**Background**
A toy company sells radio-controlled cars through large retail chains, which reopen the price every year. Its range lacks a car that can slide sideways, and the chains ask for one with a shape of its own. The product is a spider-style radio-controlled stunt car: a small body between four splayed, open legs, with a wheel at the end of each. It is for children of six and over, indoors on hard floors and short carpet. It sits in the middle of the toy shelf. Cost matters a great deal, but the car must feel heavier and more solid in the hand than an all-plastic one.

**Goals**
- Drive forwards, backwards, sideways and diagonally, and spin on the spot.
- Reach at least 0.8 m/s on a smooth floor and climb a 10 degree ramp.
- Keep all four wheels on the floor when one stands on a 3 mm strip.
- Run for 0.4 hours on a 3.7 V rechargeable pack, drawing about 7 W.
- Carry lamps that show at the body's four corners.

**Constraints**
- 100,000 cars a year.
- The retail box leaves 340 mm of length, 270 mm of width and 110 mm of height for the assembled car.
- Mass at most 1.3 kg with its pack.
- Each wheel's drive must briefly bear 0.3 N m, as when a child turns or blocks a wheel.
- Any wheel, or all four, may be held fast under power without harm.
- Toy safety to ASTM F963: nothing that can be gripped comes off at a pull of 67 N. The pack is out of reach without a tool, and changing it leaves no loose small parts.
- The pack is charged outside the car, on the company's USB charger. The car works with the company's 2.4 GHz remote.

**Design reasoning**

**What the brief comes down to**

I take the car at 1.0 kg. A 10 degree ramp then needs 9.81 N × sin 10° = 1.7 N of thrust. The 67 N pull is the hardest steady load on the structure, and it can act on a wheel, a roller, a leg or the badge. A fall hits harder.

**1. Sideways travel comes from the wheels**

Steered wheels would need four more actuators. Omni wheels standing at 45 degrees would work, but a wheel 94 mm across and 41 mm wide then takes (94 + 41) × 0.71 = 96 mm across the car. Within the 270 mm allowed that leaves a track of 174 mm, against 196 mm with wheels that stand straight, and a narrower car rolls more on its springs.

I choose mecanum wheels, which stand straight and need only four motors. Wheels on one diagonal have the same hand, and the top rollers form an X seen from above.

Each wheel has nine rollers at 45 degrees, 17 mm across, on 2 mm steel pins. The treads cover about 33 of every 40 degrees. In the gaps the wheel drops 47 × (1 − cos 3.3°), or less than 0.1 mm.

**2. Four sprung pods, because a mecanum car needs every wheel**

On a rigid frame one wheel lifts at the first strip, its side force is missing and the car turns. So each wheel has its own pod on a swing arm, pivoted at the body's flank 95 mm from the axle.

- On a 3 mm strip each wheel moves a quarter of that, 0.75 mm, from the common plane. The axle has 1.6 mm of droop and 4.7 mm of bump.
- The spring has 0.8 mm wire, seven active coils and 0.48 N/mm. Fitted at 21 mm from 23.6 mm free, it carries 2.6 × 0.48 = 1.25 N.
- The pivot's two walls span only some 8 mm, while the wheel stands 98 mm from the car's middle. Two greased blades on the pod, 4.4 mm thick, therefore slide in slots of the leg and keep the wheel upright.

Motors in the body were the alternative. They would need jointed shafts to sprung wheels, so the motor rides in the pod and only a two-core lead crosses.

**3. Legs that are both the look and the frame**

Each leg is a closed loop of an upper and a lower arm. They are screwed together at the far end, tied by a post and tenoned into the body. The loop holds the spring, the blade slots and both stops.

ABS arms would be cheaper but light. Zinc is about six times as dense and feels cold, which the brief's "solid in the hand" asks for. The arms are channels 13.8 mm wide with sides of about 1.5 to 2 mm, so the metal stays thin. The swing arm is glass-filled nylon, which runs directly in the ABS body.

**4. Drive: a small motor and three gear stages**

| Per wheel | Needed | Available |
|---|---|---|
| Ramp | 1.7 N × 47 mm / 4 = 0.020 N m | 0.7 mN m × 48.64 × 0.85 = 0.029 N m rated |
| Brief overload | 0.3 N m | a stalled motor gives only 0.153 N m, so this load comes from outside and the gears must bear it |

Stages of 10:32, 10:38 and 10:40 in module 0.5 give 48.64:1. Two stages would need wheels of about 70 teeth, 35 mm across, which is wider than the 33.4 mm main lobe of the gear case.

Nylon and acetal alternate, so like never runs on like. At 0.3 N m the last mesh carries 0.3 / 0.010 = 30 N over 5.4 mm of face.

The steel axle runs in bronze bushes 18.2 mm apart between centres, because the wheel overhangs the outer one by 22.8 mm. A shoulder and a collar on the axle bear on the bushes, so a pull on the wheel bypasses the gear's press fit.

The gear case has a spring seat and blade above and below, so one gear case fits all four corners.

**5. Wheels that keep their rollers**

Each wheel is two ABS plates. The lugs are closed on the outside, so the pins are trapped once the plates are screwed together. Nine dogs on each plate mesh 3 mm deep and stop the plates twisting off the pins. A gusset stiffens each lug. The inner plate's seats grip the pins while the wheel is still open.

**6. Body, pack and door**

An ABS tub and deck carry the loads. Two ribbed covers hide the joints and trap the swing arms' collars.

The pack is a 3.7 V, 840 mAh pouch with a protection board. It is 12 mm thick, because a 10 mm pouch of the same length and width holds 700 mAh and lasts only 0.37 h. It lies in a bay below, with its keyed plug in a channel above it. Its leads turn down at its end and leave no room for a longer pack, so the door is 6.4 mm deep to take the thickness, and still stands 17.6 mm off the floor. Two hooks, a push latch and one screw hold the door. The screw stays in the door by a clip and runs in a steel nut.

**7. Electrics**

One board carries the receiver, the controller, four motor bridges and the lamps, which shine through four clear lenses. Of the parts on the board, the model so far shows only the switch and the sockets.

- Each motor has a resettable fuse that holds 0.5 A and is sure to trip at 1 A. A blocked motor draws an estimated 1.15 A or more.
- The slide switch carries only the gate current of a MOSFET, which cuts the supply.
- Motor leads leave through notches in the end walls. They are pinched there and again in the motor cap, with slack between for the swing.

**Making it at 100,000 a year**

- Body, wheel plates, discs, posts and motor caps: injection-moulded ABS, drafted, with 1.6 mm as the usual wall. The tub needs slides on all four sides.
- Gear cases, gear covers and swing arms: moulded PA6-GF30.
- Gears and roller ends: moulded acetal or nylon. Treads: moulded TPE. Lenses: moulded PC.
- Arms: die-cast zinc, painted, with open channels that draw in one direction.
- Axles: cold-headed steel, knurled, drilled, tapped and zinc plated.
- Springs: coiled stainless wire.
- Bought: motors, capacitors, bushes, pins, pack, foam pads, switch, connectors, screws, nut and clip.

**Assembly and service**

1. Build each pod: bushes, pins, motor, gears, axle and cover. Slip the swing arm's ring over the motor barrel and close with the cap.
2. Put the board and lenses in the tub.
3. At each corner press in the post, insert the pod, screw on the lower arm and plug in the motor.
4. Fit the deck, springs, upper arms, covers and badge.
5. Build the wheels and fix each with one M3 screw down its centre.
6. Plug in the pack and close the door.

A wheel comes off with one screw. A pod takes far more work. Its lead plugs in on the board, so the pressed badge, both covers, all four upper arms, the deck and the pod's own lower arm come off first.

**Check against the brief**

| Target | Verdict |
|---|---|
| Motions | Met on hard floors by the wheel layout; to be tested on carpet, as the lugs stand only 1.5 mm off the floor |
| 0.8 m/s | Met by calculation: 217 rpm at rated torque gives 1.07 m/s with 3.7 V at the motors |
| 10 degree ramp | Drive gives 2.5 N rated against 1.7 N; rolling losses to be tested |
| 3 mm strip | To be tested: the travel is enough at the planned ride height, but the car's real weight and the blades' friction decide it |
| 7 W | The motors take 4 × 0.45 A × 3.7 V = 6.7 W; the board and lamps have 0.3 W left, and their draw is still to be added up |
| 0.4 h | Met by calculation for a new pack: 0.84 Ah × 3.7 V = 3.11 Wh, and 3.11 Wh / 7 W = 0.44 h. The target needs 7 W × 0.4 h / 3.7 V = 757 mAh, so the pack may lose a tenth of its capacity with age before it falls short; what it gives at 7 W / 3.7 V = 1.9 A is to be measured |
| Corner lamps | Placed behind the lenses but not drawn yet; their brightness through the lenses is to be tested |
| Box | Met: 302 × 239 × 99 mm in 340 × 270 × 110 mm |
| 1.3 kg | Met by estimate at 1.0 kg; to be weighed |
| 0.3 N m | To be tested |
| Blocked wheels | To be tested, also on a low pack: if the current then stays under the fuse's 1 A, the controller must cut the motor off |
| 67 N pull | To be tested, also on the badge and the open motor leads |
| Rest of ASTM F963 | To be tested, drops and the paint's heavy metals above all |
| Pack behind a tool, no loose parts | Met by the clipped screw |
| Company's charger and remote | To be tested with both units |
| Cost | Not costed; parts, tools and assembly must be priced before release |

Weak spots that stay open:

- There is no slip clutch, so a strong hand can exceed 0.3 N m. The company must say if it wants one.
- The springs are soft, and a car lighter than planned stands higher and loses droop, so their length must be matched to the weighed car.
- The badge holds by pressed pegs alone. Their grip against 67 N must be worked out, and may call for glue.
- Only the keyed plug guards against a reversed pack. The board needs a blocking MOSFET as well.

design.py (build123d, millimetres) builds the pieces and their assembly, and ends with product, the parts list, where each made piece names the folder of its shop programs. Its other words: bodies: what moves as one, the first standing still; joins: how the copies of a body hold; joints: a tree, each at 0 in the pose drawn; lifted: off the floor for this move; stops: copies that meet at the end of a range; couples: gears, screws, belts and cables; rolls: how it runs on the floor; springs: their two ends; cables: drawn only; order: each copy with the way it comes from, and how far; show: about six seconds of the product at work; along: threaded on before the wire is fixed; yearly: how many are made in a year; spec: the ratings, loads, sizes and flows of such a product; turn: leaves its place by turning; drives: what moves each axis. Part 1 of 3:

FILE: design.py
"""Spider stunt car: a radio-controlled toy on four sprung, separately driven mecanum wheels."""

import functools
from math import acos, asin, atan2, cos, degrees, dist, hypot, pi, radians, sin, sqrt, tan

from build123d import *


# ---- The car. +x is forward; body and leg heights count from the level of the axles.
WHEEL_R = 47
AXLE_X = 104  # half the wheelbase
WHEEL_Y = 98  # half the track
PIVOT_X, PIVOT_Z = 9.5, 10  # the swing arm's journal
WALL = 1.6
DRAFT, PIN_DRAFT, ZINC_DRAFT = 1, 0.6, 1.8
PLAY = 0.15  # a side, between mouldings
SCREW_D, PILOT_D, CLEAR_D, HEAD_D, BOSS_D = 2.6, 2.1, 2.9, 5.4, 5.4  # thread-forming screw, its holes and boss
SMALL_D, SMALL_PILOT_D, SMALL_CLEAR_D, SMALL_BOSS_D = 2.2, 1.85, 2.5, 4.8  # the same in the glass-filled gear cases

# ---- Body: a tub and its deck inside two ribbed covers
TUB_X, TUB_Y, TUB_Z = 47.4, 26.4, 18.5  # half sizes
RIM_Z = TUB_Z - WALL
PILLAR_AT = (18.5, 22.6)
BEARING_WALL_Y = 18.4
BAY_X, BAY_Y, BAY_Z = 13.2, 23.2, 14  # battery bay
CHANNEL_X, CHANNEL_Y, CHANNEL_Z, CHANNEL_ROOF = 9.8, 17.6, 8.1, 1.2  # over the pack, for its plug and the lead's slack
LEAD_WINDOW = (-9.5, 1.7), (10.6, 16.8)  # the lead's socket passes it
PACK_STOP_Y = 10.8  # takes a pack of 33 mm
END_PANEL, END_PANEL_H = [(-12, 9), (5.6, 9), (7, 7.6)], 1  # half of its outline, z and y
CABLE_NOTCH_W, CABLE_Z = 7.4, 3
CABLE_GRIP = 1  # the gap in which the motor leads are pinched
COVER_X, COVER_Y, COVER_Z = 28, 33.1, 22.5  # half sizes under the ribs
COVER_END_DRAFT, COVER_SIDE_DRAFT, COVER_EDGE, COVER_CORNER = 4, 1.5, 1.4, 3.4
COVER_SCREW_X = 13
RIB_COUNT, RIB_PITCH, RIB_H = 26, 1.8, 0.5
TAB_X, TAB_Z = 13.2, 5.8  # the bottom cover's tab under the journals
BADGE = [(23, 16.5), (17.5, 16.5), (13, 21.5)]  # a quarter of its outline
BADGE_T, BADGE_PEG_AT, BADGE_PEG_D = 1.8, (18, 11), 2.5
DOOR_X, DOOR_Y, DOOR_H = 15, 31.8, 6.4
DOOR_SCREW_AT, DOOR_SCREW_D, DOOR_SCREW_L, DOOR_THREAD_L = (-5, -27.6), 2.5, 8, 3
NUT_AF, NUT_H, CLIP_GROOVE_D, CLIP_D, CLIP_T = 5, 2, 1.9, 4.5, 0.5  # ISO 4032 M2.5 and DIN 6799 1.9
HOOK_X, HOOK_Y, HOOK_W, HOOK_T, HOOK_TOE, DOOR_SWING = 7.5, 27.4, 5, 1.5, 1.7, 7.5
HATCH_X, HATCH_Y = 13, 22.4
LATCH_ROOT_X, LATCH_X, LATCH_T, LATCH_BARB, LATCH_TRAVEL, LATCH_Z = -10.9, (3.6, 9.4), 1.8, 0.6, 1.9, 22.6  # lets go at 2 N
LENS = [(18.6, 3.9), (21.1, 7.9), (39, 7.9), (43, 3.5)]  # upper half of its outline, x and z
LENS_Y, LENS_WING_Y, LENS_BACK_Y = 33.9, 27.6, 29.6
LENS_WINDOWS = [(22.6, 6.6), (26.2, 6.6)], [(27.6, 6.6), (38.4, 6.6), (41.6, 3)]  # in the tub's wall
LENS_PRESS, LENS_SPIGOT_L = 0.04, 1.9  # a side, in the larger window
LENS_PITCH = 1.6
LENS_SOLE_Y, LENS_STEP_X = TUB_Y - 0.1, COVER_X + 0.9

# ---- Legs
ARM_PLAN = [(25, 14), (52.5, 21), (70.4, 35), (98.5, 56.5), (137, 63.6)]  # centre line, x and y
ARM_W, ARM_WALL, ARM_SKIN = 13.8, 1.5, 1.4
# rows of x, inner face, outer face
UPPER_ARM = [(39.2, 18.5, 19.3), (43.3, 18.5, 24.9), (52.5, 31, 37.6), (55, 33.5, 37.5), (70.4, 33.6, 37), (93.5, 45.8, 49.8), (96.5, 47.1, 51.2), (98.5, 47.2, 51.4), (100.3, 46, 50.6), (102.5, 43.7, 48.7), (132, 13.4, 18.8), (132.5, 0, 18.3), (135.7, 0, 15), (136.2, 0, 1.2)]
LOWER_ARM = [(39.2, 18.5, 19.3), (43.6, 18.5, 24.2), (50.8, 26.6, 32.3), (52.5, 28.2, 32.1), (70.4, 24.4, 28), (98.5, 32, 35.8), (132, 6.4, 10.8), (132.5, 0, 10.4), (135.7, 0, 8.1), (136.2, 0, 1.2)]
FOOT_X, FOOT_W, FOOT_Z, FOOT_T = (29.2, 42.8), 10, 13.2, 3  # the arm's tenon
FOOT_SCREW_AT = (33.3, 17)
END_SCREW_AT, END_JOINT_Z = (130, 62.3), 3
CLAW_GAP, UPPER_CLAW_X, LOWER_CLAW_X, FIN_W = 0.2, 47.8, 49.8, 4.8
FIN_GROOVE, CLAW_BAR_X = 1.2, 34.6
POST_AT = (69.2, 34.5)
POST_D, POST_BOSS_D, POST_WEB = 5, 8, (3, 1.7, 11)  # between the links: its reach, half thickness and half height
BOOT_D, BOOT_ROOT_D, BOOT_PITCH = 11.4, 8.6, 2.8
UPPER_BOOT_Z, UPPER_BOOT_RIBS, LOWER_BOOT_Z, LOWER_BOOT_RIBS = 12.6, 5, -20.6, 3
POST_TOP_Z = UPPER_BOOT_Z + (UPPER_BOOT_RIBS - 0.5) * BOOT_PITCH
UPPER_POST_SEAT_Z, LOWER_POST_SEAT_Z = 34.2, 25.6  # under the heads of the post's screws
LINK_Y, LINK_Z, LINK_ELBOW_X, LINK_D, LINK_PEG_D, LINK_COLLAR_X = 19, 8, 56, 3.4, 3.2, 49.6
LINK_PRESS = 0.04  # a side, between the flats of a square socket
LINK_ELBOW, LINK_KNUCKLE = (LINK_ELBOW_X, LINK_Y), (POST_AT[0] - POST_D / 2, POST_AT[1])
SPRING_AT = (99, 57.5)
SPRING_D, SPRING_WIRE, SPRING_COILS, SPRING_FITTED, SPRING_FREE = 11, 0.8, 7, 21, 23.6  # 0.48 N/mm: as fitted it carries its corner's 1.25 N
SEAT_Z, SEAT_PEG_Z = 18.8, 22.3  # the spring's seat on the pod
BLADE_L, BLADE_PLAY = 10, 0.3  # the pod's two blades run greased in slots of the arms and keep the wheel upright
BLADE_ROOT, BLADE_TIP, BLADE_EDGE = (3.9, 3.5, 2.2), (2.8, 2.1, 1.96), 1  # back, front and half thickness
SHOULDER, SHOULDER_BLEND = (1.6, 4.2), 0.6  # half sizes along and across the car
UPPER_SLOT_X, LOWER_SLOT_X, LOWER_GUIDE_X, LOWER_GUIDE_D = 3.1, 4.9, 1.2, 10.4  # from the spring's axis
SKID_Z = 39.2
# The upper arm's two wedges, each in its sunk panel: corners at x and across the arm, the wedge's crest with its height
INNER_WEDGE = [(73.6, 2.5), (73.6, -2.5), (91, -0.8), (91, 0.8)], [(75.2, 1.4, 1.2), (75.2, -1.4, 1.2), (90, 0, 0.1)]
OUTER_WEDGE = [(104, 3.3), (109, -3.3), (128.8, -0.9), (128.8, 0.9)], [(105.6, 2.1, 1.7), (109.8, -2, 1.7), (127.6, 0, 0.1)]
OUTER_PANEL = [(104.4, 3.6), (109.4, -3.9), (130.3, -2), (130.3, 2)]
BUMP, DROOP = 4.5, 1.5  # travel at the spring, up and down from where the car stands
# the swing arm's plan, and three points on each of its two top faces
SWING_PLAN = [(4.3, 37), (18.4, 37), (18.4, 44.4), (33.5, 51.8), (75.5, 41.6), (75.5, 50.6), (28.9, 63.9), (4.3, 52.3)]
SWING_ROOT, SWING_CREASE, SWING_TIP = (4.5, 52, 14.1), ((28.9, 63.5, 23.5), (33.5, 52, 22.6)), (72.5, 48, 4)
SWING_DEPTH, SWING_SKIN, SWING_WALL = 4.3, 2.6, 2.2
SWING_WEB = [(11, 10.5), (31.2, 16.8), (60, 5), (78.5, -11)]  # its lower edge, x and z
JOURNAL_D, JOURNAL_Y, COLLAR_D, COLLAR_Y = 7.4, (17, 43.5), 10, (26.6, 30.8)  # inside the body
BAND_R, BAND_Y = 14.4, (41, 51.8)
TONGUE_R, TONGUE_X, TONGUE_T, KEY_T, KEY_H = 16, 4.6, 2.4, 1.6, 5  # the band's tongue inside the pod, from the axle

# ---- Pod. Its pieces have x from the axle, and z = the distance from the car's middle plane.
MOTOR_X = -16.5
MOTOR_FACE, BULKHEAD_TOP, CASE_RIM = 55, 57, 73.2  # inside
CASE_PARTING = SPRING_AT[1]
CASE_R, CASE_MOTOR_R, CASE_COLLAR_R, CASE_LOBE_R, BARREL_R = 16.7, 14.4, 15.1, 10.6, 12.4
CAP_R, CAP_MOTOR_R, CAP_END, CAP_LIP, CAP_FACE, CAP_JOINT, CAP_RIM = 18, 13.8, 25.4, 38, 39.4, 41, 51.9
CAP_SCREW_AT = (1.5, 13.2)
CAP_HUMP = [(-4, 25.8), (-1, 30), (3, 33.2), (8, 35.6), (15.4, 37.4)]  # its back, x and z
CAP_RIB_PITCH, CAP_RIB_H = 6, 1.3
CAP_CHEEK = [(-8.5, 14.2, 39.6), (4, 15.2, 39.6), (11, 10, 39.6), (-8.5, 12, 35), (4.6, 12, 35.6)]  # x, y and z
CAP_FACETS, CAP_FACET_ANGLE, CAP_FACET_R = 4, 27, 18.7
LEAD_Z, LEAD_NOTCH_W, LEAD_GRIP_X = 29.5, 3, -25.2  # where the motor lead enters the cap, and the rib that pinches it
COVER_SCREWS = [(10.2, 14.2), (10.2, -14.2), (-31.4, 0)]
DOWEL_AT, DOWEL_D = (-20.5, 14.6), 2
# Three spur stages of module 0.5, 48.64 to 1
MODULE, SHIFT, BACKLASH = 0.5, 0.4, 0.1
PINION_TEETH, FIRST_TEETH, SECOND_TEETH, OUTPUT_TEETH = 10, 32, 38, 40
FIRST_PIN_ANGLE = 50  # about the motor
PIN_D, PIN_BORE, GEAR_HUB_D = 2, 2.15, 3.9
GEAR_PIN_Z, GEAR_PIN_L, GEAR_FLOOR, GEAR_TOP = 56, 20, 59.2, 73.05
PINION_Z, FIRST_Z, SECOND_Z, OUTPUT_Z = (58.8, 62.8), (59.3, 62.3), (63.6, 66.4), (67.4, 72.8)
SHAFT_GROOVE_R, SHAFT_GROOVE_H = (4.4, 7.4), 1.5  # under the second wheel, which passes over the motor's shaft
GATE_RELIEF_D, GATE_RELIEF_H = 5.1, 0.6  # in the cover, clears the gate's stub on the second cluster's end
INNER_BUSH, INNER_BUSH_Z, INNER_BUSH_PRESS = (3, 6, 4), 55, 0.04  # sintered bush: bore, outside, length
OUTER_BUSH, OUTER_BUSH_Z, OUTER_BUSH_PRESS, NOSE_Z = (6, 10, 4), CASE_RIM, 0.06, 78.5
AXLE_Z, AXLE_STEP_Z, AXLE_HEX_Z, AXLE_HEX, AXLE_PLAY = (55.5, 92), 66.8, 78.6, 5, 0.05
AXLE_SHANK_D, AXLE_COLLAR_D, AXLE_COLLAR_T, AXLE_FLOAT = 4.6, 8, 1.2, 0.1  # the float at each bush's face
AXLE_SCREW_D, AXLE_TAP_L, AXLE_DRILL_L = 3, 8.5, 10.5
# 130-size motor, to the FA-130 outline
MOTOR_D, MOTOR_FLATS, MOTOR_L, MOTOR_CAP, MOTOR_TABS, MOTOR_TAB_X = 20.1, 15.1, 25, 5, 3, 6.6
MOTOR_SHAFT_D, MOTOR_SHAFT_L, MOTOR_BOSS_D, MOTOR_BOSS_H = 2, 9.4, 6.1, 1.6
MOTOR_REAR_D, MOTOR_REAR_H = 10, 2.3

# ---- Wheel. Its pieces have z along the axle, from the rollers' middle.
ROLLERS, ROLLER_ANGLE, ROLLER_CIRCLE = 9, 45, 38.5
TREAD_L, TREAD_BORE, TREAD_BAND, SLOTS, SLOT_W, SLOT_FLOOR_R = 35.4, 9, 3.2, 9, 2.3, 6.7
RING_D, RING_T, RING_SLEEVE_L = 11.8, 2, 7
ROLLER_PIN_L = 45
LUG_D, LUG_TAPER, LUG_FROM, LUG_TO = 9, 13.5, 20, 24.2  # along the roller; the lugs stay 1.5 off the floor
PIN_GRIP, SEAT_FLARE = 0.03, 0.9  # a side
PLATE_Z, NOTCH_R, TOOTH_R, NOTCH_ANGLE = 20, 29.7, 38.7, 9
DRUM_R = 27.8
DOG_H, DOG_DRAFT = 1.5, 6  # the two plates' drums mesh so far each side of the middle
GUSSET_T, GUSSET_Y, GUSSET_TIP, GUSSET_FOOT_Z = 1.2, 15.1, (33, 14.7), 7  # behind each lug; its tip is x and z
RIB_ROOT_R = 0.6
WHEEL_SCREW_R, WHEEL_SCREWS, WHEEL_SCREW_SEAT, WHEEL_BOSS_END = 21.5, 3, 17.7, 16.2
HUB_D, HUB_FACE, HUB_END, HUB_RIB_Z, BOSS_CORE_D, BOSS_CORE_Z = 10, 19.1, 4.5, 7, 3.4, -7
DISC_R, DISC_SEAT, DISC_FLOOR, SPOKES = 28.5, 18.5, 1.5, 5
DISC_FACE = [(DISC_R, 20.2), (27.6, 21.3), (25.6, 21.3), (24.7, 20.3), (22.8, 20.2), (15.6, 15), (8.6, 13.4)]  # r and z
DISC_WINDOW = [(9.4, 2.5), (16, 3.6)]  # r and half width
SPOKE_TOP, SPOKE_FOOT = [(5.2, 1.4, 15.2), (22.4, 5.3, 20.3)], [(5.2, 2.9, 12.6), (15.6, 5.9, 14.4), (22.8, 6.4, 19.6)]  # r, half width and z

# ---- Electrics
BOARD_X, BOARD_Y, BOARD_Z, BOARD_T, BOARD_CORNER, BOARD_SCREW_X = 42, 17, -5.5, 1.6, 1.5, 25
SWITCH_X, SWITCH_HOLE_D = 36.5, 1.6
SWITCH_L, SWITCH_W, SWITCH_H, SWITCH_TRAVEL, SWITCH_PIN_PITCH, LEVER = 12.7, 6.9, 8, 4, 4.7, (4, 3, 4)
PACK = (25, 32, 12)  # lithium-ion pouch 122530
PACK_Y, PAD = -5.8, (20, 25, 2)
GUARD_Y, GUARD = -2.5, (18, 25, 1)  # foam between the pack and its plug
MOTOR_SOCKET_AT, LEAD_PADS_AT, LEAD_PAD_PITCH, AERIAL_AT, WIRE_D = (25, 8), (6.3, 13.6), 4.6, (-19, -15), 1.2
PACK_WIRE_D, RELIEF_X, RELIEF_D = 1.6, (-8.5, -5.9), 1.8  # the lead is looped through two holes of the board, plus and minus
# JST PH: the socket's size, the plug's section, the plug's top and the pitch
PH, PLUG_SEAT = ((4.5, 5.9, 6), (3.2, 4.6), 8, 2), 1.2
# XT30U: the housings' section, the lengths of socket, plug and the plug's nose, the solder cups and their pitch
XT_SECTION, XT_SOCKET_L, XT_PLUG_L, XT_NOSE_L, XT_CUP, XT_PITCH = (10.2, 5.2), 11, 4.6, 5.2, (2.4, 2.3), 5
XT_AT = (3.8, 3)  # where they meet, in the channel
LED_AT = (33, 12)


# ---------------------------------------------------------------- drafted features
def lean(height, draft=DRAFT):
    return abs(height) * tan(radians(draft))


def polar(r, angle):
    return r * cos(radians(angle)), r * sin(radians(angle))


def pair(x, y):
    return [(x, y), (x, -y)]


def four(x, y):
    return [(x, y), (-x, y), (-x, -y), (x, -y)]


def mirrored(half):
    """A closed outline from its half on one side of the first axis."""
    return [*half, *((u, -v) for u, v in reversed(half))]


def along(rows, x, column=1):
    """The value of a column of rows at x, between the two nearest rows."""
    a, b = next(((a, b) for a, b in zip(rows, rows[1:]) if x <= b[0]), rows[-2:])
    return a[column] + (b[column] - a[column]) * (x - a[0]) / (b[0] - a[0])


def inset(points, by):
    """A polygon with every side moved inward."""
    turn = 1 if sum(a[0] * b[1] - a[1] * b[0] for a, b in zip(points, [*points[1:], points[0]])) > 0 else -1
    moved = []
    for a, b, c in zip([points[-1], *points], points, [*points[1:], points[0]]):
        m, n = (Vector(p[1] - q[1], q[0] - p[0]).normalized() * turn for p, q in ((a, b), (b, c)))
        corner = Vector(b) + (m + n) * (by / (1 + m.dot(n)))
        moved.append((corner.X, corner.Y))
    return moved


def faceted(sections):
    """A loft with flat faces through polygons of as many corners."""
    sides = [(a[k - 1], a[k], b[k], b[k - 1]) for a, b in zip(sections, sections[1:]) for k in range(len(a))]
    return Solid(Shell([Face(Wire.make_polygon(f)) for f in (sections[0], *sides, sections[-1])])).fix()


def upright_edges(shape):
    return [e for e in shape.edges() if abs((e % 0.5).Z) > 0.5]


class Boss(BasePartObject):
    """A round boss or hole, d across at z0, that narrows toward z1 by its draft."""

    def __init__(self, d, z0, z1, draft=DRAFT, mode=Mode.ADD):
        base, height = Plane((0, 0, z0), (1, 0, 0), (0, 0, z1 - z0)), abs(z1 - z0)
        shape = Solid.make_cone(d / 2, d / 2 - lean(height, draft), height, base) if draft else Solid.make_cylinder(d / 2, height, base)
        super().__init__(shape, mode=mode)


class Pilot(Boss):
    """A cored hole for a thread-forming screw, d across where the thread grips, from its mouth at z0 to z1."""

    def __init__(self, d, z0, z1, mode=Mode.SUBTRACT):
        super().__init__(d + 0.1, z0, z1, PIN_DRAFT, mode)


class Prism(BasePartObject):
    """A polygon at z0 that narrows toward z1 by its draft."""

    def __init__(self, points, z0, z1, draft=DRAFT, corner=0, mode=Mode.ADD):
        shape = faceted([[(x, y, z0) for x, y in points], [(x, y, z1) for x, y in inset(points, lean(z1 - z0, draft))]])
        super().__init__(shape.fillet(corner, upright_edges(shape)) if corner else shape, mode=mode)


class Block(Prism):
    """A drafted block. x and y are a span, or a half size about the middle."""

    def __init__(self, x, y, z0, z1, draft=DRAFT, corner=0, mode=Mode.ADD):
        (x0, x1), (y0, y1) = (v if isinstance(v, tuple) else (-v, v) for v in (x, y))
        super().__init__([(x0, y0), (x1, y0), (x1, y1), (x0, y1)], z0, z1, draft, corner, mode)


class Turned(BasePartObject):
    """A profile of r and z, revolved about z."""

    def __init__(self, points, mode=Mode.ADD):
        super().__init__(Solid.revolve(Face(Wire.make_polygon([(r, 0, z) for r, z in points])), 360, Axis.Z), mode=mode)


class Bar(BasePartObject):
    """A drafted bar through rows of x, bottom and top, whose middle follows plan. Its top edges are chamfered."""

    def __init__(self, rows, width, edge=0.0, plan=ARM_PLAN, draft=1.5, mode=Mode.ADD):
        sections = []
        for x in sorted({r[0] for r in rows} | {p[0] for p in plan if rows[0][0] < p[0] < rows[-1][0]}):
            y, z0, z1 = along(plan, x), along(rows, x), along(rows, x, 2)
            half = width / 2 - lean(z1 - edge - z0, draft)
            side = [(z0, width / 2), (z1 - edge, half), *([(z1, half - edge)] if edge else [])]
            sections.append([(x, y + v, z) for z, v in mirrored(side)])
        super().__init__(faceted(sections), mode=mode)


def facing_x(y=0, z=0, way=1):
    """A place whose z runs along the car."""
    return Location(Plane((0, y, z), (0, way, 0), (way, 0, 0)))


def facing_y(x=0, z=0):
    """A place whose z runs across the car, outward, and whose y points down."""
    return Location(Plane((x, 0, z), (1, 0, 0), (0, 1, 0)))


# ---------------------------------------------------------------- body
def foot_places():
    return four(sum(FOOT_X) / 2, FOOT_SCREW_AT[1])


FOOT_HALF = (FOOT_X[1] - FOOT_X[0]) / 2, FOOT_W / 2
PILLAR_WAIST_Z = (RIM_Z - TUB_Z) / 2
SWITCH_WELL_Z = BOARD_Z - SWITCH_H - 0.2


def make_tub():
    floor = -RIM_Z
    with BuildPart() as tub:
        Block(TUB_X, TUB_Y, RIM_Z, -TUB_Z, corner=1.6)
        Block(TUB_X - WALL, TUB_Y - WALL, RIM_Z, floor, mode=Mode.SUBTRACT)
        # Battery bay, pockets for the lower arms' feet and a finger well at the switch, all open below
        Block(BAY_X + WALL, TUB_Y - 1.2, floor, WALL - BAY_Z)
        Block(CHANNEL_X + WALL, CHANNEL_Y + 1, WALL - BAY_Z, CHANNEL_ROOF - CHANNEL_Z)
        for sx, sy in four(1, 1):
            Block((sx * (FOOT_X[0] - 1.8), sx * (FOOT_X[1] + 1.4)), (sy * (FOOT_SCREW_AT[1] - FOOT_HALF[1] - 1.8), sy * (TUB_Y - 1.4)), floor, WALL - FOOT_Z)
        with Locations((SWITCH_X, 0)):
            Block(7, 11, floor, SWITCH_WELL_Z)
            Block((0, TUB_X - SWITCH_X - 1.2), 4.8, floor, SWITCH_WELL_Z)
        # A second wall on each side carries the inner end of the journals
        for turn in (0, 180):
            with Locations(Rot(0, 0, turn)):
                Block(PILLAR_AT[0], (BEARING_WALL_Y - 0.6, BEARING_WALL_Y + WALL + 0.2), floor, RIM_Z)
        with Locations(*four(*PILLAR_AT)):
            Boss(BOSS_D + 1, floor, RIM_Z)
        with Locations(*four(PILLAR_AT[0] - 1.2, BEARING_WALL_Y + 2)):
            Block(1.1, 1.8, floor, RIM_Z)
        with Locations(*four(*FOOT_SCREW_AT), (BOARD_SCREW_X, 0), (-BOARD_SCREW_X, 0)):
            Boss(BOSS_D + 0.2, floor, BOARD_Z)
        Block(BAY_X + 0.1, BAY_Y + 0.1, -TUB_Z, -BAY_Z, corner=1, mode=Mode.SUBTRACT)
        Block(CHANNEL_X, CHANNEL_Y, -BAY_Z, -CHANNEL_Z, corner=1, mode=Mode.SUBTRACT)
        for way in (1, -1):  # two stops, whose sloping tips lead the pack in
            stop = [(CHANNEL_X + 0.2, PACK_STOP_Y, 2, 0.1 - BAY_Z), (CHANNEL_X + 0.3, PACK_STOP_Y + 0.05, 1.9, -2.6 - BAY_Z), (CHANNEL_X + 0.4, PACK_STOP_Y + 1, 0.9, 0.2 - TUB_Z)]
            ConvexPolyhedron([(way * u, v, z) for x, y, thick, z in stop for u in (x, BAY_X + 0.5) for v in (y, y + thick)])
        with Locations(*foot_places()):
            Block(FOOT_HALF[0] + 0.2, FOOT_HALF[1] + 0.2, -TUB_Z, -FOOT_Z, mode=Mode.SUBTRACT)
        with Locations((SWITCH_X, 0)):
            Block(6.5, 10, -TUB_Z, SWITCH_WELL_Z - 1.4, draft=25, corner=3, mode=Mode.SUBTRACT)
            Block(LEVER[1] / 2 + 0.5, (LEVER[0] + SWITCH_TRAVEL + 1) / 2, -TUB_Z, SWITCH_WELL_Z + 1, mode=Mode.SUBTRACT)
        Block(*LEAD_WINDOW, -CHANNEL_Z - 1, CHANNEL_ROOF - CHANNEL_Z + 1, corner=0.5, mode=Mode.SUBTRACT)
        with Locations(*four(*PILLAR_AT)):
            Pilot(PILOT_D, -TUB_Z, PILLAR_WAIST_Z)
            Pilot(PILOT_D, RIM_Z, PILLAR_WAIST_Z)
        with Locations(*four(*FOOT_SCREW_AT)):
            Pilot(PILOT_D, -FOOT_Z, BOARD_Z)
        with Locations((BOARD_SCREW_X, 0), (-BOARD_SCREW_X, 0)):
            Pilot(PILOT_D, BOARD_Z, floor)
        # A raised panel and the sockets of the links on both end walls
        for way in (1, -1):
            with Locations(facing_x(way=way)):
                Prism([(y, z) for z, y in mirrored(END_PANEL)], TUB_X - 1, TUB_X + END_PANEL_H, draft=10)
        with Locations(*[facing_x(y, z, way) for y, z in four(LINK_Y, LINK_Z) for way in (1, -1)]):
            Boss(8, TUB_X - 1, LINK_COLLAR_X, 2)
        for turn in (0, 180):
            add([Rot(0, 0, turn) * s for s in (*tub_end_openings(), *tub_side_openings())], mode=Mode.SUBTRACT)
    return tub.part


@functools.cache
def tub_end_openings():
    with BuildPart() as openings:
        with Locations(*[facing_x(y, z) for y, z in four(LINK_Y, LINK_Z)]):
            half = LINK_PEG_D / 2 - LINK_PRESS
            Block(half, half, LINK_COLLAR_X + 1, TUB_X - 2.5, 0, corner=0.9)
            Boss(LINK_PEG_D + 1.4, LINK_COLLAR_X + 0.1, LINK_COLLAR_X - 0.8, 45)
        with Locations(facing_x()):  # the motor leads' notch is open to the rim, and the deck's tongue shuts it
            floor = CABLE_Z - CABLE_GRIP / 2
            notch = [(floor, CABLE_NOTCH_W / 2), (TUB_Z, CABLE_NOTCH_W / 2 + lean(TUB_Z - floor))]
            Prism([(y, z) for z, y in mirrored(notch)], TUB_X - 2.5, TUB_X + END_PANEL_H + 0.5, -DRAFT)
    return openings.solids()


@functools.cache
def tub_side_openings():
    with BuildPart() as openings:
        with Locations(facing_y(PIVOT_X, PIVOT_Z), facing_y(-PIVOT_X, PIVOT_Z)):
            Boss(JOURNAL_D + 0.22, TUB_Y + 1, BEARING_WALL_Y - 1, PIN_DRAFT)
        with Locations(facing_y()):
            for window in LENS_WINDOWS:
                for way in (1, -1):
                    Prism([(way * x, z) for x, z in mirrored(window)], TUB_Y, TUB_Y - 2.5)
    return openings.solids()


def notch_room(x0):
    """What the deck's tongue may fill of the tub's notch, from x0 outward."""
    return Block((x0, TUB_X + 4), CABLE_NOTCH_W / 2 + lean(RIM_Z - CABLE_Z) - 0.1, RIM_Z, CABLE_Z + CABLE_GRIP / 2, mode=Mode.PRIVATE)


def deck_tongue():
    """Shuts the tub's notch, carries the top of its panel and pinches the motor leads."""
    ledge, face = END_PANEL[-1][0], TUB_X + END_PANEL_H
    with BuildPart() as tongue:
        with BuildSketch(Plane.XZ):
            Polygon((0, 0), (face + 0.1, 0), (face - 0.05, ledge - 0.3), (TUB_X + 0.1, ledge - 0.1), (TUB_X, RIM_Z), (0, RIM_Z), align=None)
        extrude(amount=CABLE_NOTCH_W, both=True)
        add(notch_room(TUB_X - 2.1), mode=Mode.INTERSECT)
    return tongue.part


def make_deck():
    with BuildPart() as deck:
        Block(TUB_X, TUB_Y, RIM_Z, TUB_Z, corner=1.6)
        # The pockets for the upper arms' feet also centre the deck in the tub
        for sx, sy in four(1, 1):
            x0, x1, y0, y1 = FOOT_X[0] - 1.8, TUB_X - WALL - 0.2, FOOT_SCREW_AT[1] - FOOT_HALF[1] - 1.8, TUB_Y - WALL - 0.2
            Block((sx * x0, sx * x1), (sy * y0, sy * y1), RIM_Z, FOOT_Z - WALL, draft=3)
        with Locations(*four(*FOOT_SCREW_AT)):
            Boss(BOSS_D, FOOT_Z - 1, -BOARD_Z)
        add([Rot(0, 0, turn) * deck_tongue() for turn in (0, 180)])
        with Locations((COVER_SCREW_X, 0), (-COVER_SCREW_X, 0)):
            Boss(BOSS_D, RIM_Z, RIM_Z - 6)
        with Locations(*foot_places()):
            Block(FOOT_HALF[0] + 0.2, FOOT_HALF[1] + 0.2, TUB_Z, FOOT_Z, mode=Mode.SUBTRACT)
        with Locations(*four(*FOOT_SCREW_AT)):
            Pilot(PILOT_D, FOOT_Z, 0)
        with Locations((COVER_SCREW_X, 0), (-COVER_SCREW_X, 0)):
            Pilot(PILOT_D, TUB_Z, 0)
        with Locations(*four(*PILLAR_AT)):
            Boss(CLEAR_D, TUB_Z, RIM_Z, 0, mode=Mode.SUBTRACT)
    return deck.part


def tray(half_x, half_y, z0, z1, end_draft, corner):
    """A block with round corners and a bevelled top edge."""
    shape = faceted([[(x, y, z) for x, y in four(half_x - lean(z - z0, end_draft), half_y - lean(z - z0, COVER_SIDE_DRAFT))] for z in (z0, z1)])
    shape = shape.fillet(corner, upright_edges(shape))
    return shape.chamfer(COVER_EDGE, None, shape.faces().sort_by(Axis.Z)[-1].edges())


def cover_skin(wall=0.0):
    """The ribbed band's plain shape, from its seam up; with wall, the room inside."""
    return tray(COVER_X - wall, COVER_Y - wall, 0, COVER_Z - wall, COVER_END_DRAFT, COVER_CORNER - wall)


def ribs(half_y, z0, z1, reach, less=()):
    """Ribs that run up both flanks and over the top, as far as reach along the car."""
    y = half_y - lean(z1 - z0 - COVER_EDGE, COVER_SIDE_DRAFT)
    band = mirrored([(z0, half_y), (z1 - COVER_EDGE, y), (z1, y - COVER_EDGE)])
    foot = lambda x, out, side: (x, side * (half_y + out / cos(radians(COVER_SIDE_DRAFT))), z0)
    path = lambda x, out: [foot(x, out, 1), *((x, v, z) for z, v in inset(band, -out)[1:-1]), foot(x, out, -1)]
    corners = zip(*(path(x, out) for x, out in ((-0.8, -0.1), (-0.2, RIB_H), (0.2, RIB_H), (0.8, -0.1))))
    rib = faceted(list(corners))
    places = [(k - (RIB_COUNT - 1) / 2) * RIB_PITCH for k in range(RIB_COUNT)]
    row = [Pos(x, 0, 0) * rib for x in places if abs(x) < reach]
    return [s for r in row for s in r.cut(*less).solids()] if less else row


def claw_rows(upper):
    """The claw lies on the deck, then on the root of its arm."""
    arm, end = (UPPER_ARM, UPPER_CLAW_X) if upper else (LOWER_ARM, LOWER_CLAW_X)
    sole, tip = TUB_Z + 0.1, along(arm, end, 2) + CLAW_GAP
    slope = (tip - CLAW_GAP - arm[1][2]) / (end - arm[1][0])
    heel, thick = end - (tip - sole) / slope, WALL * hypot(1, slope)
    neck = sole + slope * (end - 1.2 - heel)
    return [(COVER_X - 2.5, sole, sole + WALL), (heel - 0.8, sole, sole + WALL), (heel, sole, sole + thick), (end - 1.2, neck, neck + thick), (end, tip, tip + 1)]


@functools.cache
def cover_notches():
    """Where the tub and the lenses pass through either cover."""
    with BuildPart() as notches:
        Block(COVER_X + 3, TUB_Y + 0.5, -1, TUB_Z + 0.1)
        with Locations(facing_y(), Rot(0, 0, 180) * facing_y()):
            for way in (1, -1):
                (x0, z0), (x1, z1) = inset(mirrored(LENS), -PLAY)[:2]
                Prism([(way * x, -z) for x, z in ((x0 - 0.1, -1), (x0, z0), (x1, z1), (COVER_X + 3, z1), (COVER_X + 3, -1))], TUB_Y, COVER_Y + 2, 0)
    return notches.part


@functools.cache
def journal_notch():
    with BuildPart() as notch:
        with BuildSketch(Plane.XZ.offset(-COVER_Y - 2)):
            Polygon((-TAB_X - 0.3, -1), (TAB_X + 0.3, -1), (TAB_X + 0.1, TAB_Z + PLAY), (-TAB_X - 0.1, TAB_Z + PLAY), align=None)
            for x in (PIVOT_X, -PIVOT_X):
                with Locations((x, PIVOT_Z)):
                    Circle(JOURNAL_D / 2 + 0.2)
                    Trapezoid(JOURNAL_D + 0.6, PIVOT_Z - 1, 89.4, align=(Align.CENTER, Align.MAX))
        extrude(amount=2 * COVER_Y + 4)
    return notch.part


@functools.cache
def clawed_cover(upper):
    """What both covers share: the band, its end rails and the four claws with their twin fins and cross bars."""
    rows = claw_rows(upper)
    sole, crest, toe = rows[0][1], rows[-1][1] - 1, rows[-1][0] - 2.8
    ridge = [(29.8, sole + 0.6, sole + WALL + 0.3), (38.2, sole + 1.4, crest), (toe, along(rows, toe) + 0.6, crest + 0.2)]
    with BuildPart() as fin:
        Bar(ridge, FIN_W, 0.4)
        Bar([(x, z - 1.4, z + 0.5) for x, _, z in ridge], FIN_GROOVE, draft=-6, mode=Mode.SUBTRACT)
    with BuildPart() as claw:
        Bar(rows, ARM_W - 0.4, 0.5)
        Bar([(CLAW_BAR_X + x, sole + 0.6, sole + WALL + h) for x, h in ((-1.4, 0.1), (-0.7, 1.3), (0.7, 1.3), (1.4, 0.1))], ARM_W - 1.6, 0.4)
        add(fin.part)
    with BuildPart() as cover:
        add(cover_skin())
        with Locations((COVER_X - 0.6, 0), (0.6 - COVER_X, 0)):
            Block(2.2, TUB_Y - 3.5, TUB_Z + 0.1, COVER_Z - 0.9, draft=12)
        other = claw.part.mirror(Plane.XZ)
        add([Rot(0, 0, turn) * c for c in (claw.part, other) for turn in (0, 180)])
        add(cover_skin(WALL), mode=Mode.SUBTRACT)
        add(cover_notches(), mode=Mode.SUBTRACT)
    return cover.part


def badge_outline():
    quarter = [*BADGE, *((-x, y) for x, y in reversed(BADGE))]
    return mirrored(quarter)


COVER_SCREW_SEAT, NUT_Z = TUB_Z + 1.5, TUB_Z + 0.1


def make_top_cover():
    with BuildPart() as cover:
        add(clawed_cover(True))
        add(journal_notch(), mode=Mode.SUBTRACT)
        with Locations((COVER_SCREW_X, 0), (-COVER_SCREW_X, 0)):  # screws under the badge
            Boss(HEAD_D + 2.8, COVER_Z - 1, TUB_Z)
            Boss(HEAD_D, COVER_Z, COVER_SCREW_SEAT, mode=Mode.SUBTRACT)
            Boss(CLEAR_D, COVER_Z, TUB_Z, 0, mode=Mode.SUBTRACT)
        with Locations(*four(*BADGE_PEG_AT)):
            Boss(BADGE_PEG_D + 2.4, COVER_Z - 1, TUB_Z + 0.4)
            Boss(BADGE_PEG_D, COVER_Z, TUB_Z, 0, mode=Mode.SUBTRACT)
        badge_seat = Prism(inset(badge_outline(), -0.2), COVER_Z + 1, COVER_Z - 1, mode=Mode.PRIVATE)
        add(ribs(COVER_Y, 0, COVER_Z, COVER_X, (badge_seat, cover_notches(), journal_notch())))
    return cover.part


def hook_slots():
    """In the bottom cover, for the door's hooks."""
    span = (HOOK_Y - HOOK_T - HOOK_TOE - 0.3, HOOK_Y + 0.1)
    return [Pos(x, 0) * Block(HOOK_W / 2 + PLAY, span, COVER_Z - WALL, COVER_Z + 0.1, -DOOR_SWING - 2, mode=Mode.PRIVATE) for x in (HOOK_X, -HOOK_X)]


def make_bottom_cover():
    """Built with its ribs up, like the top cover."""
    inner = COVER_Y - WALL
    with BuildPart() as tabs:
        add(cover_skin())
        Block(TAB_X, COVER_Y + 2, 0, TAB_Z, mode=Mode.INTERSECT)
        Block(TAB_X + 2, inner, 0, TAB_Z, draft=-1, mode=Mode.SUBTRACT)
    with BuildPart() as cover:
        add(clawed_cover(False))
        add(tabs.part.mirror(Plane.XY))
        Block(HATCH_X + 1.4, HATCH_Y + 1.4, COVER_Z - 1, TUB_Z + 0.1)
        with Locations(*four(*PILLAR_AT)):
            Boss(HEAD_D + 2.6, COVER_Z - 1, TUB_Z)
        with Locations(DOOR_SCREW_AT):  # the door's nut is pressed in from the tub's side, and the tub's edge backs it
            Block(NUT_AF / 2 + 1.9, NUT_AF / 2 + 1.6, COVER_Z - 0.8, TUB_Z + 0.1)
            Prism(hexagon(NUT_AF - 0.06), TUB_Z, NUT_Z + NUT_H, 0, mode=Mode.SUBTRACT)
            Boss(DOOR_SCREW_D + 0.5, COVER_Z, TUB_Z, 0, mode=Mode.SUBTRACT)
        Block(HATCH_X + 0.1, HATCH_Y + 0.1, COVER_Z, TUB_Z, corner=1, mode=Mode.SUBTRACT)
        Block(HATCH_X + 0.6, HATCH_Y + 0.6, COVER_Z + 0.1, COVER_Z - 0.8, 40, mode=Mode.SUBTRACT)
        with Locations(*four(*PILLAR_AT)):
            Boss(HEAD_D, COVER_Z + 1, COVER_SCREW_SEAT, mode=Mode.SUBTRACT)
            Boss(CLEAR_D, COVER_Z, TUB_Z, 0, mode=Mode.SUBTRACT)
        add(hook_slots(), mode=Mode.SUBTRACT)
        door_seat = Block(DOOR_X + 0.4, DOOR_Y + 3, COVER_Z + 1, COVER_Z - 0.3, mode=Mode.PRIVATE)
        cups = [Pos(at) * Boss(HEAD_D + 0.1, COVER_Z + 1, COVER_Z - 1, mode=Mode.PRIVATE) for at in four(*PILLAR_AT)]
        beyond_tabs = Block(COVER_X, COVER_Y + 2, TAB_Z, COVER_Z + 2, 0, mode=Mode.PRIVATE)
        add([*ribs(COVER_Y, 0, COVER_Z, COVER_X, (door_seat, cover_notches(), *cups)), *(r.mirror(Plane.XY) for r in ribs(COVER_Y, 0, COVER_Z, TAB_X - 1, [beyond_tabs]))])
    return cover.part


def make_badge():
    with BuildPart() as badge:
        Prism(badge_outline(), COVER_Z, COVER_Z + BADGE_T, draft=6)
        with Locations(*four(*BADGE_PEG_AT)):  # fluted pegs, pressed into the cover
            Turned([(0, COVER_Z), (BADGE_PEG_D / 2 + 0.045, COVER_Z), (BADGE_PEG_D / 2 + 0.045, COVER_Z - 2.9), (BADGE_PEG_D / 2 - 0.3, COVER_Z - 3.4), (0, COVER_Z - 3.4)])
            with PolarLocations(BADGE_PEG_D / 2 + 0.15, 4):
                Boss(0.8, COVER_Z, TUB_Z, 0, mode=Mode.SUBTRACT)
    return badge.part


DOOR_TOP = COVER_Z + DOOR_H
DOOR_SCREW_SEAT, CLIP_SEAT = COVER_Z + 2.8, COVER_Z + 1.5
HOOK_Z = COVER_Z - WALL - 0.1  # the toe's top
LATCH_Y = PLAY - HATCH_Y


def make_door():
    """Built with its ribs up. Two hooks hold one end, a push latch and a captive screw the other."""
    back, tip = HOOK_Y - HOOK_T, HOOK_Y + HOOK_TOE
    with BuildPart() as hook:
        Block(HOOK_W / 2 + 0.05, (back - 0.05, HOOK_Y + 0.2), DOOR_TOP - 1, HOOK_Z - HOOK_T)
        Block(HOOK_W / 2 - 0.1, (back + 0.5, tip), HOOK_Z, HOOK_Z - HOOK_T)
    with BuildPart() as door:
        add(tray(DOOR_X, DOOR_Y, COVER_Z, DOOR_TOP, 5, 2.6))
        Block(DOOR_X - 1.9, DOOR_Y - 1.9, COVER_Z, DOOR_TOP - WALL, draft=5, corner=1, mode=Mode.SUBTRACT)
        add(door_heel(), mode=Mode.SUBTRACT)
        with Locations(DOOR_SCREW_AT):
            Block(HEAD_D / 2 + 1.3, (-2.6, HEAD_D / 2 + 1.3), DOOR_TOP - 1, COVER_Z)
        add([Pos(x, 0) * hook.part for x in (HOOK_X, -HOOK_X)])
        add([latch_window(), *hook_windows()], mode=Mode.SUBTRACT)
        add(latch())
        with Locations(DOOR_SCREW_AT):
            Boss(HEAD_D, DOOR_TOP + 1, DOOR_SCREW_SEAT, mode=Mode.SUBTRACT)
            Boss(CLIP_D + 0.5, COVER_Z, CLIP_SEAT, mode=Mode.SUBTRACT)
            Boss(DOOR_SCREW_D + 0.2, DOOR_TOP, COVER_Z, 0, mode=Mode.SUBTRACT)
        screw_room = Pos(DOOR_SCREW_AT) * Boss(HEAD_D + 0.1, DOOR_TOP + 1, DOOR_SCREW_SEAT + 0.1, mode=Mode.PRIVATE)
        add(ribs(DOOR_Y, COVER_Z, DOOR_TOP, DOOR_X - 3, (latch_window(), screw_room, door_heel(), *hook_windows())))
    return door.part


def door_heel():
    """The rim is eased beyond the hooks, so that the door can swing on them."""
    end = DOOR_Y + 1
    heel = [(HOOK_Y, COVER_Z), (HOOK_Y, COVER_Z - 1), (end, COVER_Z - 1), (end, COVER_Z + lean(end - HOOK_Y, DOOR_SWING))]
    return ConvexPolyhedron([(x, y, z) for x in (DOOR_X + 1, -DOOR_X - 1) for y, z in heel], mode=Mode.PRIVATE)


def hook_windows():
    """For the mould's blades over the hooks' toes."""
    return [Pos(x, 0) * Block(HOOK_W / 2 + 0.3, (HOOK_Y - 0.1, HOOK_Y + HOOK_TOE + 0.3), DOOR_TOP + 1, HOOK_Z, PIN_DRAFT, mode=Mode.PRIVATE) for x in (HOOK_X, -HOOK_X)]


def latch():
    """A spring beam across the door. Its free end is pushed toward the hooks, and carries a leg with the barb."""
    barb, back, toe = LATCH_Y - PLAY - LATCH_BARB, LATCH_Y + LATCH_T, TUB_Z - 2.2
    with BuildPart() as arm:
        with BuildSketch(Plane.YZ):
            Polygon((LATCH_Y + 0.08, LATCH_Z), (back, LATCH_Z), (back - 0.15, toe), (LATCH_Y + 0.15, toe), (barb, TUB_Z - 0.6), (barb, TUB_Z - 0.1), (LATCH_Y, TUB_Z - 0.1), align=None)
        extrude(amount=DOOR_X, both=True)
        Block(LATCH_X, COVER_Y, LATCH_Z, toe, mode=Mode.INTERSECT)
        Block((1.3 - DOOR_X, LATCH_X[1]), (LATCH_Y + 0.08, back), LATCH_Z, DOOR_TOP - 0.6)
        Block(LATCH_X, (LATCH_Y + 0.08, back), LATCH_Z, DOOR_TOP + RIB_H)
    return arm.part


def latch_window():
    """Frees the beam and ends its travel, and leaves room for a fingernail and for the mould's blade over the barb."""
    with BuildPart() as window:
        Block((LATCH_ROOT_X, LATCH_X[1] + 1.4), (LATCH_Y - 1.4, LATCH_Y + LATCH_T + LATCH_TRAVEL), DOOR_TOP + 1, LATCH_Z)
        Block((LATCH_X[0] - 1.7, LATCH_X[1] + 1.4), (LATCH_Y - 5, LATCH_Y), DOOR_TOP + 1, LATCH_Z)
    return window.part


def make_lens():
    """Wraps round a corner of the ribbed band. Built with z across the car."""
    sole, step = LENS_SOLE_Y, LENS_STEP_X
    with BuildPart() as lens:
        Prism(mirrored(LENS), sole, LENS_Y)
        with BuildSketch(Plane.XZ):
            Polygon((LENS[0][0] - 1, LENS_BACK_Y), (LENS[0][0] - 1, LENS_Y), (step - 2.8, LENS_Y), (step - 0.6, LENS_Y - 1.8), (step, LENS_WING_Y), (TUB_X, LENS_WING_Y), (TUB_X, sole), (step - 1.9, sole), (step - 2.3, LENS_BACK_Y), align=None)
        extrude(amount=TUB_Z, both=True, mode=Mode.INTERSECT)
        # Its spigot is pressed into the tub's window, and a flange lies behind the covers' walls
        Prism(mirrored([(x - 1.2, z + 1.1) for x, z in LENS[:2]] + [(step - 4, LENS[1][1] + 1.1)]), LENS_BACK_Y, COVER_Y - WALL - 0.4)
        spigot, neck = inset(mirrored(LENS_WINDOWS[1]), -LENS_PRESS), sole - LENS_SPIGOT_L + 0.5
        Prism(spigot, TUB_Y, neck)
        Prism(inset(spigot, lean(TUB_Y - neck)), neck, sole - LENS_SPIGOT_L, draft=35)
        Prism(inset(mirrored([*LENS[:2], (step - 0.8, LENS[1][1])]), 1.7), LENS_BACK_Y - 1, LENS_Y - WALL, draft=4, mode=Mode.SUBTRACT)
        for top, x, columns, rows in ((LENS_Y, 23.5, 3, 8), (LENS_Y, 20.3, 1, 4), (LENS_WING_Y, 34.2, 6, 8), (LENS_WING_Y, 40.6, 2, 4)):
            with Locations((x, 0)), GridLocations(LENS_PITCH, LENS_PITCH, columns, rows):
                Block(0.72, 0.72, top - 0.05, top + 0.3, draft=52)
    return lens.part


# ---------------------------------------------------------------- legs
def handed(part, hand):
    return part if hand > 0 else part.mirror(Plane.XZ)

def arm_channel(rows):
    """The hollow under an arm, from just beyond its tenon to its far end."""
    xs = [46.2, *(r[0] for r in rows if 47 < r[0] < 134), 134.2]
    slope = lambda x: max(abs(along(rows, x + d, 2) - along(rows, x, 2)) / 0.2 for d in (0.2, -0.2))
    first, last = ((x, along(rows, x) - 1.5, along(rows, x) - 0.5) for x in (xs[0] - 0.4, xs[-1] + 0.6))  # the end walls' draft
    return [first, *((x, along(rows, x) - 1.5, along(rows, x, 2) - ARM_SKIN * hypot(1, slope(x))) for x in xs), last]


def arm_panel(rows, x0, x1, width):
    """A shallow round-ended panel in an arm's outer face."""
    a, b = (Vector(x, along(ARM_PLAN, x), along(rows, x, 2)) for x in (x0, x1))
    normal = (b - a).cross(Vector(0, 1, 0))
    with BuildPart() as panel:
        with BuildSketch(Plane((a + b) / 2 - Vector(0, 0, 0.4), b - a, normal)):
            SlotOverall((b - a).length, width)
        extrude(amount=1.2, dir=(0, 0, 1))
    return panel.part


def arm_relief(rows, *layers):
    """A faceted body on an arm's outer face, from layers of corners: x, across the arm, and height over the face."""
    return ConvexPolyhedron([(x, along(ARM_PLAN, x) + v, along(rows, x, 2) + h) for layer in layers for x, v, h in layer], mode=Mode.PRIVATE)


def level(corners, height):
    return [(x, v, height) for x, v in corners]


def arm(rows):
    """What upper and lower arm share: a channel with a tenon at its root."""
    y = FOOT_SCREW_AT[1]
    with BuildPart() as bar:
        Bar(rows, ARM_W, 0.5)
        Bar(arm_channel(rows), ARM_W - 2 * ARM_WALL - 0.5, 0.4, draft=3, mode=Mode.SUBTRACT)
        Block(FOOT_X, (y - FOOT_W / 2, y + FOOT_W / 2), TUB_Z, FOOT_Z, draft=ZINC_DRAFT)
        Block((FOOT_X[0] - 1, rows[0][0] - 0.05), (y - FOOT_W, y + FOOT_W), TUB_Z, FOOT_Z + FOOT_T, draft=ZINC_DRAFT, mode=Mode.SUBTRACT)
        with Locations(FOOT_SCREW_AT):
            Boss(CLEAR_D, TUB_Z, FOOT_Z, 0, mode=Mode.SUBTRACT)
    return bar.part


def blade_slot(mouth, front):
    """The slot in which a blade of the pod swings. A wall at its front ties its cheeks together, and its mouth has a lead-in."""
    back, half, edge = -BLADE_ROOT[0] - 0.8, BLADE_ROOT[2] + BLADE_PLAY / 2, BLADE_EDGE + 0.1
    rows = [(0, front), (BLADE_L - BUMP - DROOP, front - 0.3), (BLADE_L + BLADE_PLAY, BLADE_TIP[1] + 0.2)]  # depth and front
    side = lambda x, less: [(back + less, half - less), (x - edge, half - less), (x, half - less - edge)]
    with BuildPart() as slot:
        with Locations(SPRING_AT):
            add(faceted([[(u, v, mouth + depth) for u, v in mirrored(side(x, lean(depth, 1.5)))] for depth, x in rows]))
            Block((back, front - edge + 0.2), half + SHOULDER_BLEND, mouth, mouth + SHOULDER_BLEND + 0.1, 45)
    return slot.part


@functools.cache
def upper_arm():
    rows, spring_top = UPPER_ARM, SEAT_Z + SPRING_FITTED
    with BuildPart() as leg:
        add(arm(rows))
        outer_panel = arm_relief(rows, level(OUTER_PANEL, -0.45), level(inset(OUTER_PANEL, -0.3), 0.3))
        add([arm_panel(rows, 54.8, 65, 4.2), arm_panel(rows, 74.6, 92.5, 6.2), outer_panel], mode=Mode.SUBTRACT)
        add([arm_relief(rows, level(foot, -0.7), crest) for foot, crest in (INNER_WEDGE, OUTER_WEDGE)])
        Bar([(x, along(rows, x) + 0.1, along(rows, x, 2) - 0.9) for x in (45, *(r[0] for r in rows if 45 < r[0] < 110), 110)], 2.2, draft=-3)  # rib in the channel
        add([hanging_boss(rows, POST_AT, POST_BOSS_D - 0.2, POST_TOP_Z - 0.6), hanging_boss(rows, SPRING_AT, SPRING_D - 0.6, spring_top)])
        with Locations(POST_AT):
            Boss(HEAD_D + 0.2, 40, UPPER_POST_SEAT_Z, 2, mode=Mode.SUBTRACT)
            Boss(CLEAR_D + 0.5, UPPER_POST_SEAT_Z, POST_TOP_Z - 1, 1.5, mode=Mode.SUBTRACT)
        with Locations(SPRING_AT):  # the spring's seat and guide, whose tip is the bump stop
            Boss(SPRING_D - 2 * SPRING_WIRE - 0.6, spring_top, SEAT_PEG_Z + BUMP)
            Boss(8, 54, spring_top + 1.5, 2, mode=Mode.SUBTRACT)
            Boss(5.8, spring_top + 1.5, spring_top - 0.6, 2, mode=Mode.SUBTRACT)
        add(blade_slot(SEAT_PEG_Z + BUMP, UPPER_SLOT_X), mode=Mode.SUBTRACT)
        add(hanging_boss(rows, END_SCREW_AT, BOSS_D + 0.2, END_JOINT_Z, rib=5))
        with Locations(END_SCREW_AT):
            Boss(PILOT_D + 0.3, END_JOINT_Z, END_JOINT_Z + 7.5, 1.5, mode=Mode.SUBTRACT)
    return leg.part


def under_skin(rows, x, reach):
    """All that lies under the middle of an arm's skin, within reach of x."""
    x0, x1 = x - reach, min(x + reach, rows[-2][0] - 0.5)
    return Bar([(u, -10, along(rows, u, 2) - 0.9) for u in (x0, *(r[0] for r in rows if x0 < r[0] < x1), x1)], ARM_W - 0.8, draft=0, mode=Mode.PRIVATE)


def hanging_boss(rows, at, d, end, rib=0, square=False):
    """A boss in an arm's channel, from the skin down to end, where it is d across; a rib may tie it to the end wall."""
    skin = under_skin(rows, at[0], d)
    top = skin.bounding_box().max.Z + 1
    with BuildPart() as boss:
        with Locations(at):
            Boss(d, end, top, -ZINC_DRAFT)
            if square:
                Block((-d / 2 - 0.1, 1.2), d / 2 + 0.1, end, top, -ZINC_DRAFT, corner=1)
            if rib:
                Block((0, rib), 1.8, top, max(end, 0) + 0.5, ZINC_DRAFT)
        add(skin, mode=Mode.INTERSECT)
    return boss.part


def make_upper_arm(hand):
    return handed(upper_arm(), hand)


@functools.cache
def lower_arm():
    """Built with its outer face up, like the upper arm."""
    rows, mouth = LOWER_ARM, SEAT_PEG_Z + DROOP
    with BuildPart() as leg:
        add(arm(rows))
        add([arm_panel(rows, 54.8, 65, 4.2), arm_panel(rows, 74.6, 92.5, 6.2), arm_panel(rows, 106.5, 124, 6.4)], mode=Mode.SUBTRACT)
        add([hanging_boss(rows, POST_AT, POST_BOSS_D - 0.2, -LOWER_BOOT_Z - 0.6), hanging_boss(rows, (SPRING_AT[0] + LOWER_GUIDE_X, SPRING_AT[1]), LOWER_GUIDE_D, mouth)])
        with Locations(POST_AT):
            Boss(HEAD_D + 0.2, 30, LOWER_POST_SEAT_Z, 2, mode=Mode.SUBTRACT)
            Boss(CLEAR_D + 0.3, LOWER_POST_SEAT_Z, -LOWER_BOOT_Z - 1, 1.5, mode=Mode.SUBTRACT)
        add(Pos(SPRING_AT) * Boss(9.8, 30, SKID_Z, 3, mode=Mode.PRIVATE) - under_skin(rows, SPRING_AT[0], 6))
        with Locations(SPRING_AT):  # cored through the skid; the boss under it is the pod's droop stop
            Boss(6.6, SKID_Z, mouth + BLADE_L + 1.9, 2, mode=Mode.SUBTRACT)
        add(blade_slot(mouth, LOWER_SLOT_X), mode=Mode.SUBTRACT)
        add(hanging_boss(rows, END_SCREW_AT, HEAD_D + 1.8, -END_JOINT_Z, rib=5, square=True))
        with Locations(END_SCREW_AT):
            Boss(HEAD_D + 0.6, 16, END_SCREW_SEAT, 1.5, mode=Mode.SUBTRACT)
            Boss(CLEAR_D, 0, -END_JOINT_Z, 0, mode=Mode.SUBTRACT)
    return leg.part


END_SCREW_SEAT = 1.8 - END_JOINT_Z


def make_lower_arm(hand):
    return handed(lower_arm(), hand)


def swing_faces():
    """The two top faces of the swing arm, as planes."""
    a, b = map(Vector, SWING_CREASE)
    normals = [(b - a).cross(Vector(p) - a) for p in (SWING_ROOT, SWING_TIP)]
    return [Plane(a, b - a, n if n.Z > 0 else -n) for n in normals]


def swing_z(x, y):
    return min(p.origin.Z - (p.z_dir.X * (x - p.origin.X) + p.z_dir.Y * (y - p.origin.Y)) / p.z_dir.Z for p in swing_faces())


def swing_roof(drop):
    """All that lies more than drop under the swing arm's top faces."""
    a, b = map(Vector, SWING_CREASE)
    crease = [a + (b - a) * t for t in (-1, 5)]
    points = [(p.X + dx, p.Y) for p in crease for dx in (-70, 0, 70)]
    return ConvexPolyhedron([(x, y, z) for x, y in points for z in (swing_z(x, y) - drop, -60)], mode=Mode.PRIVATE)


def swing_channel():
    return Prism(inset(SWING_PLAN, SWING_WALL), -3, 24, mode=Mode.PRIVATE) & swing_roof(SWING_SKIN)


def band():
    """A closed ring round the motor barrel, in the pod's coordinates. Inside the cap it carries a tongue, which the cap's screws
    clamp to the gear case's two bosses."""
    (z0, z1), key_y = BAND_Y, CAP_SCREW_AT[1] - SMALL_BOSS_D / 2 - 0.1
    with BuildPart() as ring:
        Boss(2 * TONGUE_R, z0, z0 + TONGUE_T)
        Block((MOTOR_X / 2 - 3, TONGUE_X), CAP_R, z0, z1, mode=Mode.INTERSECT)
        for side in (1, -1):
            Block((MOTOR_X / 2, TONGUE_X - 0.3), (side * (key_y - KEY_T), side * key_y), z0 + TONGUE_T, z0 + TONGUE_T + KEY_H)
        with Locations((MOTOR_X, 0)):
            Boss(2 * BAND_R, z0, z1, PIN_DRAFT)
        with Locations(*pair(*CAP_SCREW_AT)):
            Boss(SMALL_CLEAR_D, z0, z0 + TONGUE_T, 0, mode=Mode.SUBTRACT)
    return ring.part


def band_bore():
    with BuildPart() as bore:
        with Locations(facing_y(AXLE_X + MOTOR_X)):
            Boss(2 * BARREL_R + 0.3, CAP_RIM + 1, CAP_JOINT - 1)
    return bore.part


@functools.cache
def swing_arm():
    middle = lambda x: along([(10, 47.6), (31.2, 57.6), (74, 46.9)], x)
    heel_x, heel_z = polar(BAND_R - 0.2, 135)  # a flat runs from here down to the arm's foot
    heel = [(AXLE_X + MOTOR_X + x, z) for x, z in ((heel_x, heel_z), (heel_x - 6.4, heel_z - 6.4), (heel_x - 6.5, 0), (heel_x, 0))]
    with BuildPart() as panel:
        with BuildSketch(Plane.XY.offset(10)):
            for a, b in (((11.5, 42.5), (11.5, middle(11.5) + 0.4)), ((11.5, middle(11.5) + 0.4), (24.5, middle(24.5)))):
                SlotCenterPoint(((a[0] + b[0]) / 2, (a[1] + b[1]) / 2), b, 4)
        extrude(amount=16)
        add(swing_roof(0.4), mode=Mode.SUBTRACT)
    with BuildPart() as saddle:
        Block((PIVOT_X - JOURNAL_D / 2 - 0.3, PIVOT_X + JOURNAL_D / 2 + 0.3), (SWING_PLAN[0][1] + 0.3, JOURNAL_Y[1] + 0.3), PIVOT_Z + 10, PIVOT_Z)
        add(swing_roof(1), mode=Mode.INTERSECT)
    with BuildPart() as web:  # in the channel, and down to the band
        for (x0, z0), (x1, z1) in zip(SWING_WEB, SWING_WEB[1:]):
            ConvexPolyhedron([(x, middle(x) + side * (1.2 + lean(z + 8)), z) for x, low in ((x0, z0), (x1, z1)) for z in (low, 24) for side in (1, -1)])
        add(swing_roof(1), mode=Mode.INTERSECT)
    with BuildPart() as swing:
        Prism(SWING_PLAN, -3, 25)
        add(swing_roof(0), mode=Mode.INTERSECT)
        add([swing_roof(SWING_DEPTH), swing_channel(), panel.part], mode=Mode.SUBTRACT)
        ridge = [(x, middle(x) + side * w, swing_z(x, middle(x) + side * w) + h) for x, w, h in ((40, 3.4, -0.3), (44, 2, 1.9), (66, 1.6, 0.2), (67, 2.8, -0.3)) for side in (1, -1)]
        ConvexPolyhedron(ridge)
        ConvexPolyhedron([(x, y + way * (0.3 + lean(z)), z) for x, z in heel for y, way in zip(BAND_Y, (1, -1))])
        add([facing_y(AXLE_X) * band(), saddle.part, web.part])
        with Locations(facing_y(PIVOT_X, PIVOT_Z)):
            r, (y0, y1), (c0, c1) = JOURNAL_D / 2, JOURNAL_Y, COLLAR_Y
            Turned([(0, y0), (r - 0.6, y0), (r - 0.1, y0 + 0.6), (r, c0 - 0.1), (COLLAR_D / 2, c0), (COLLAR_D / 2, c1), (r, c1 + 0.1), (r, y1 - 1.5), (r - 1.5, y1), (0, y1)])
        add([journal_bore(), band_bore()], mode=Mode.SUBTRACT)
    return swing.part
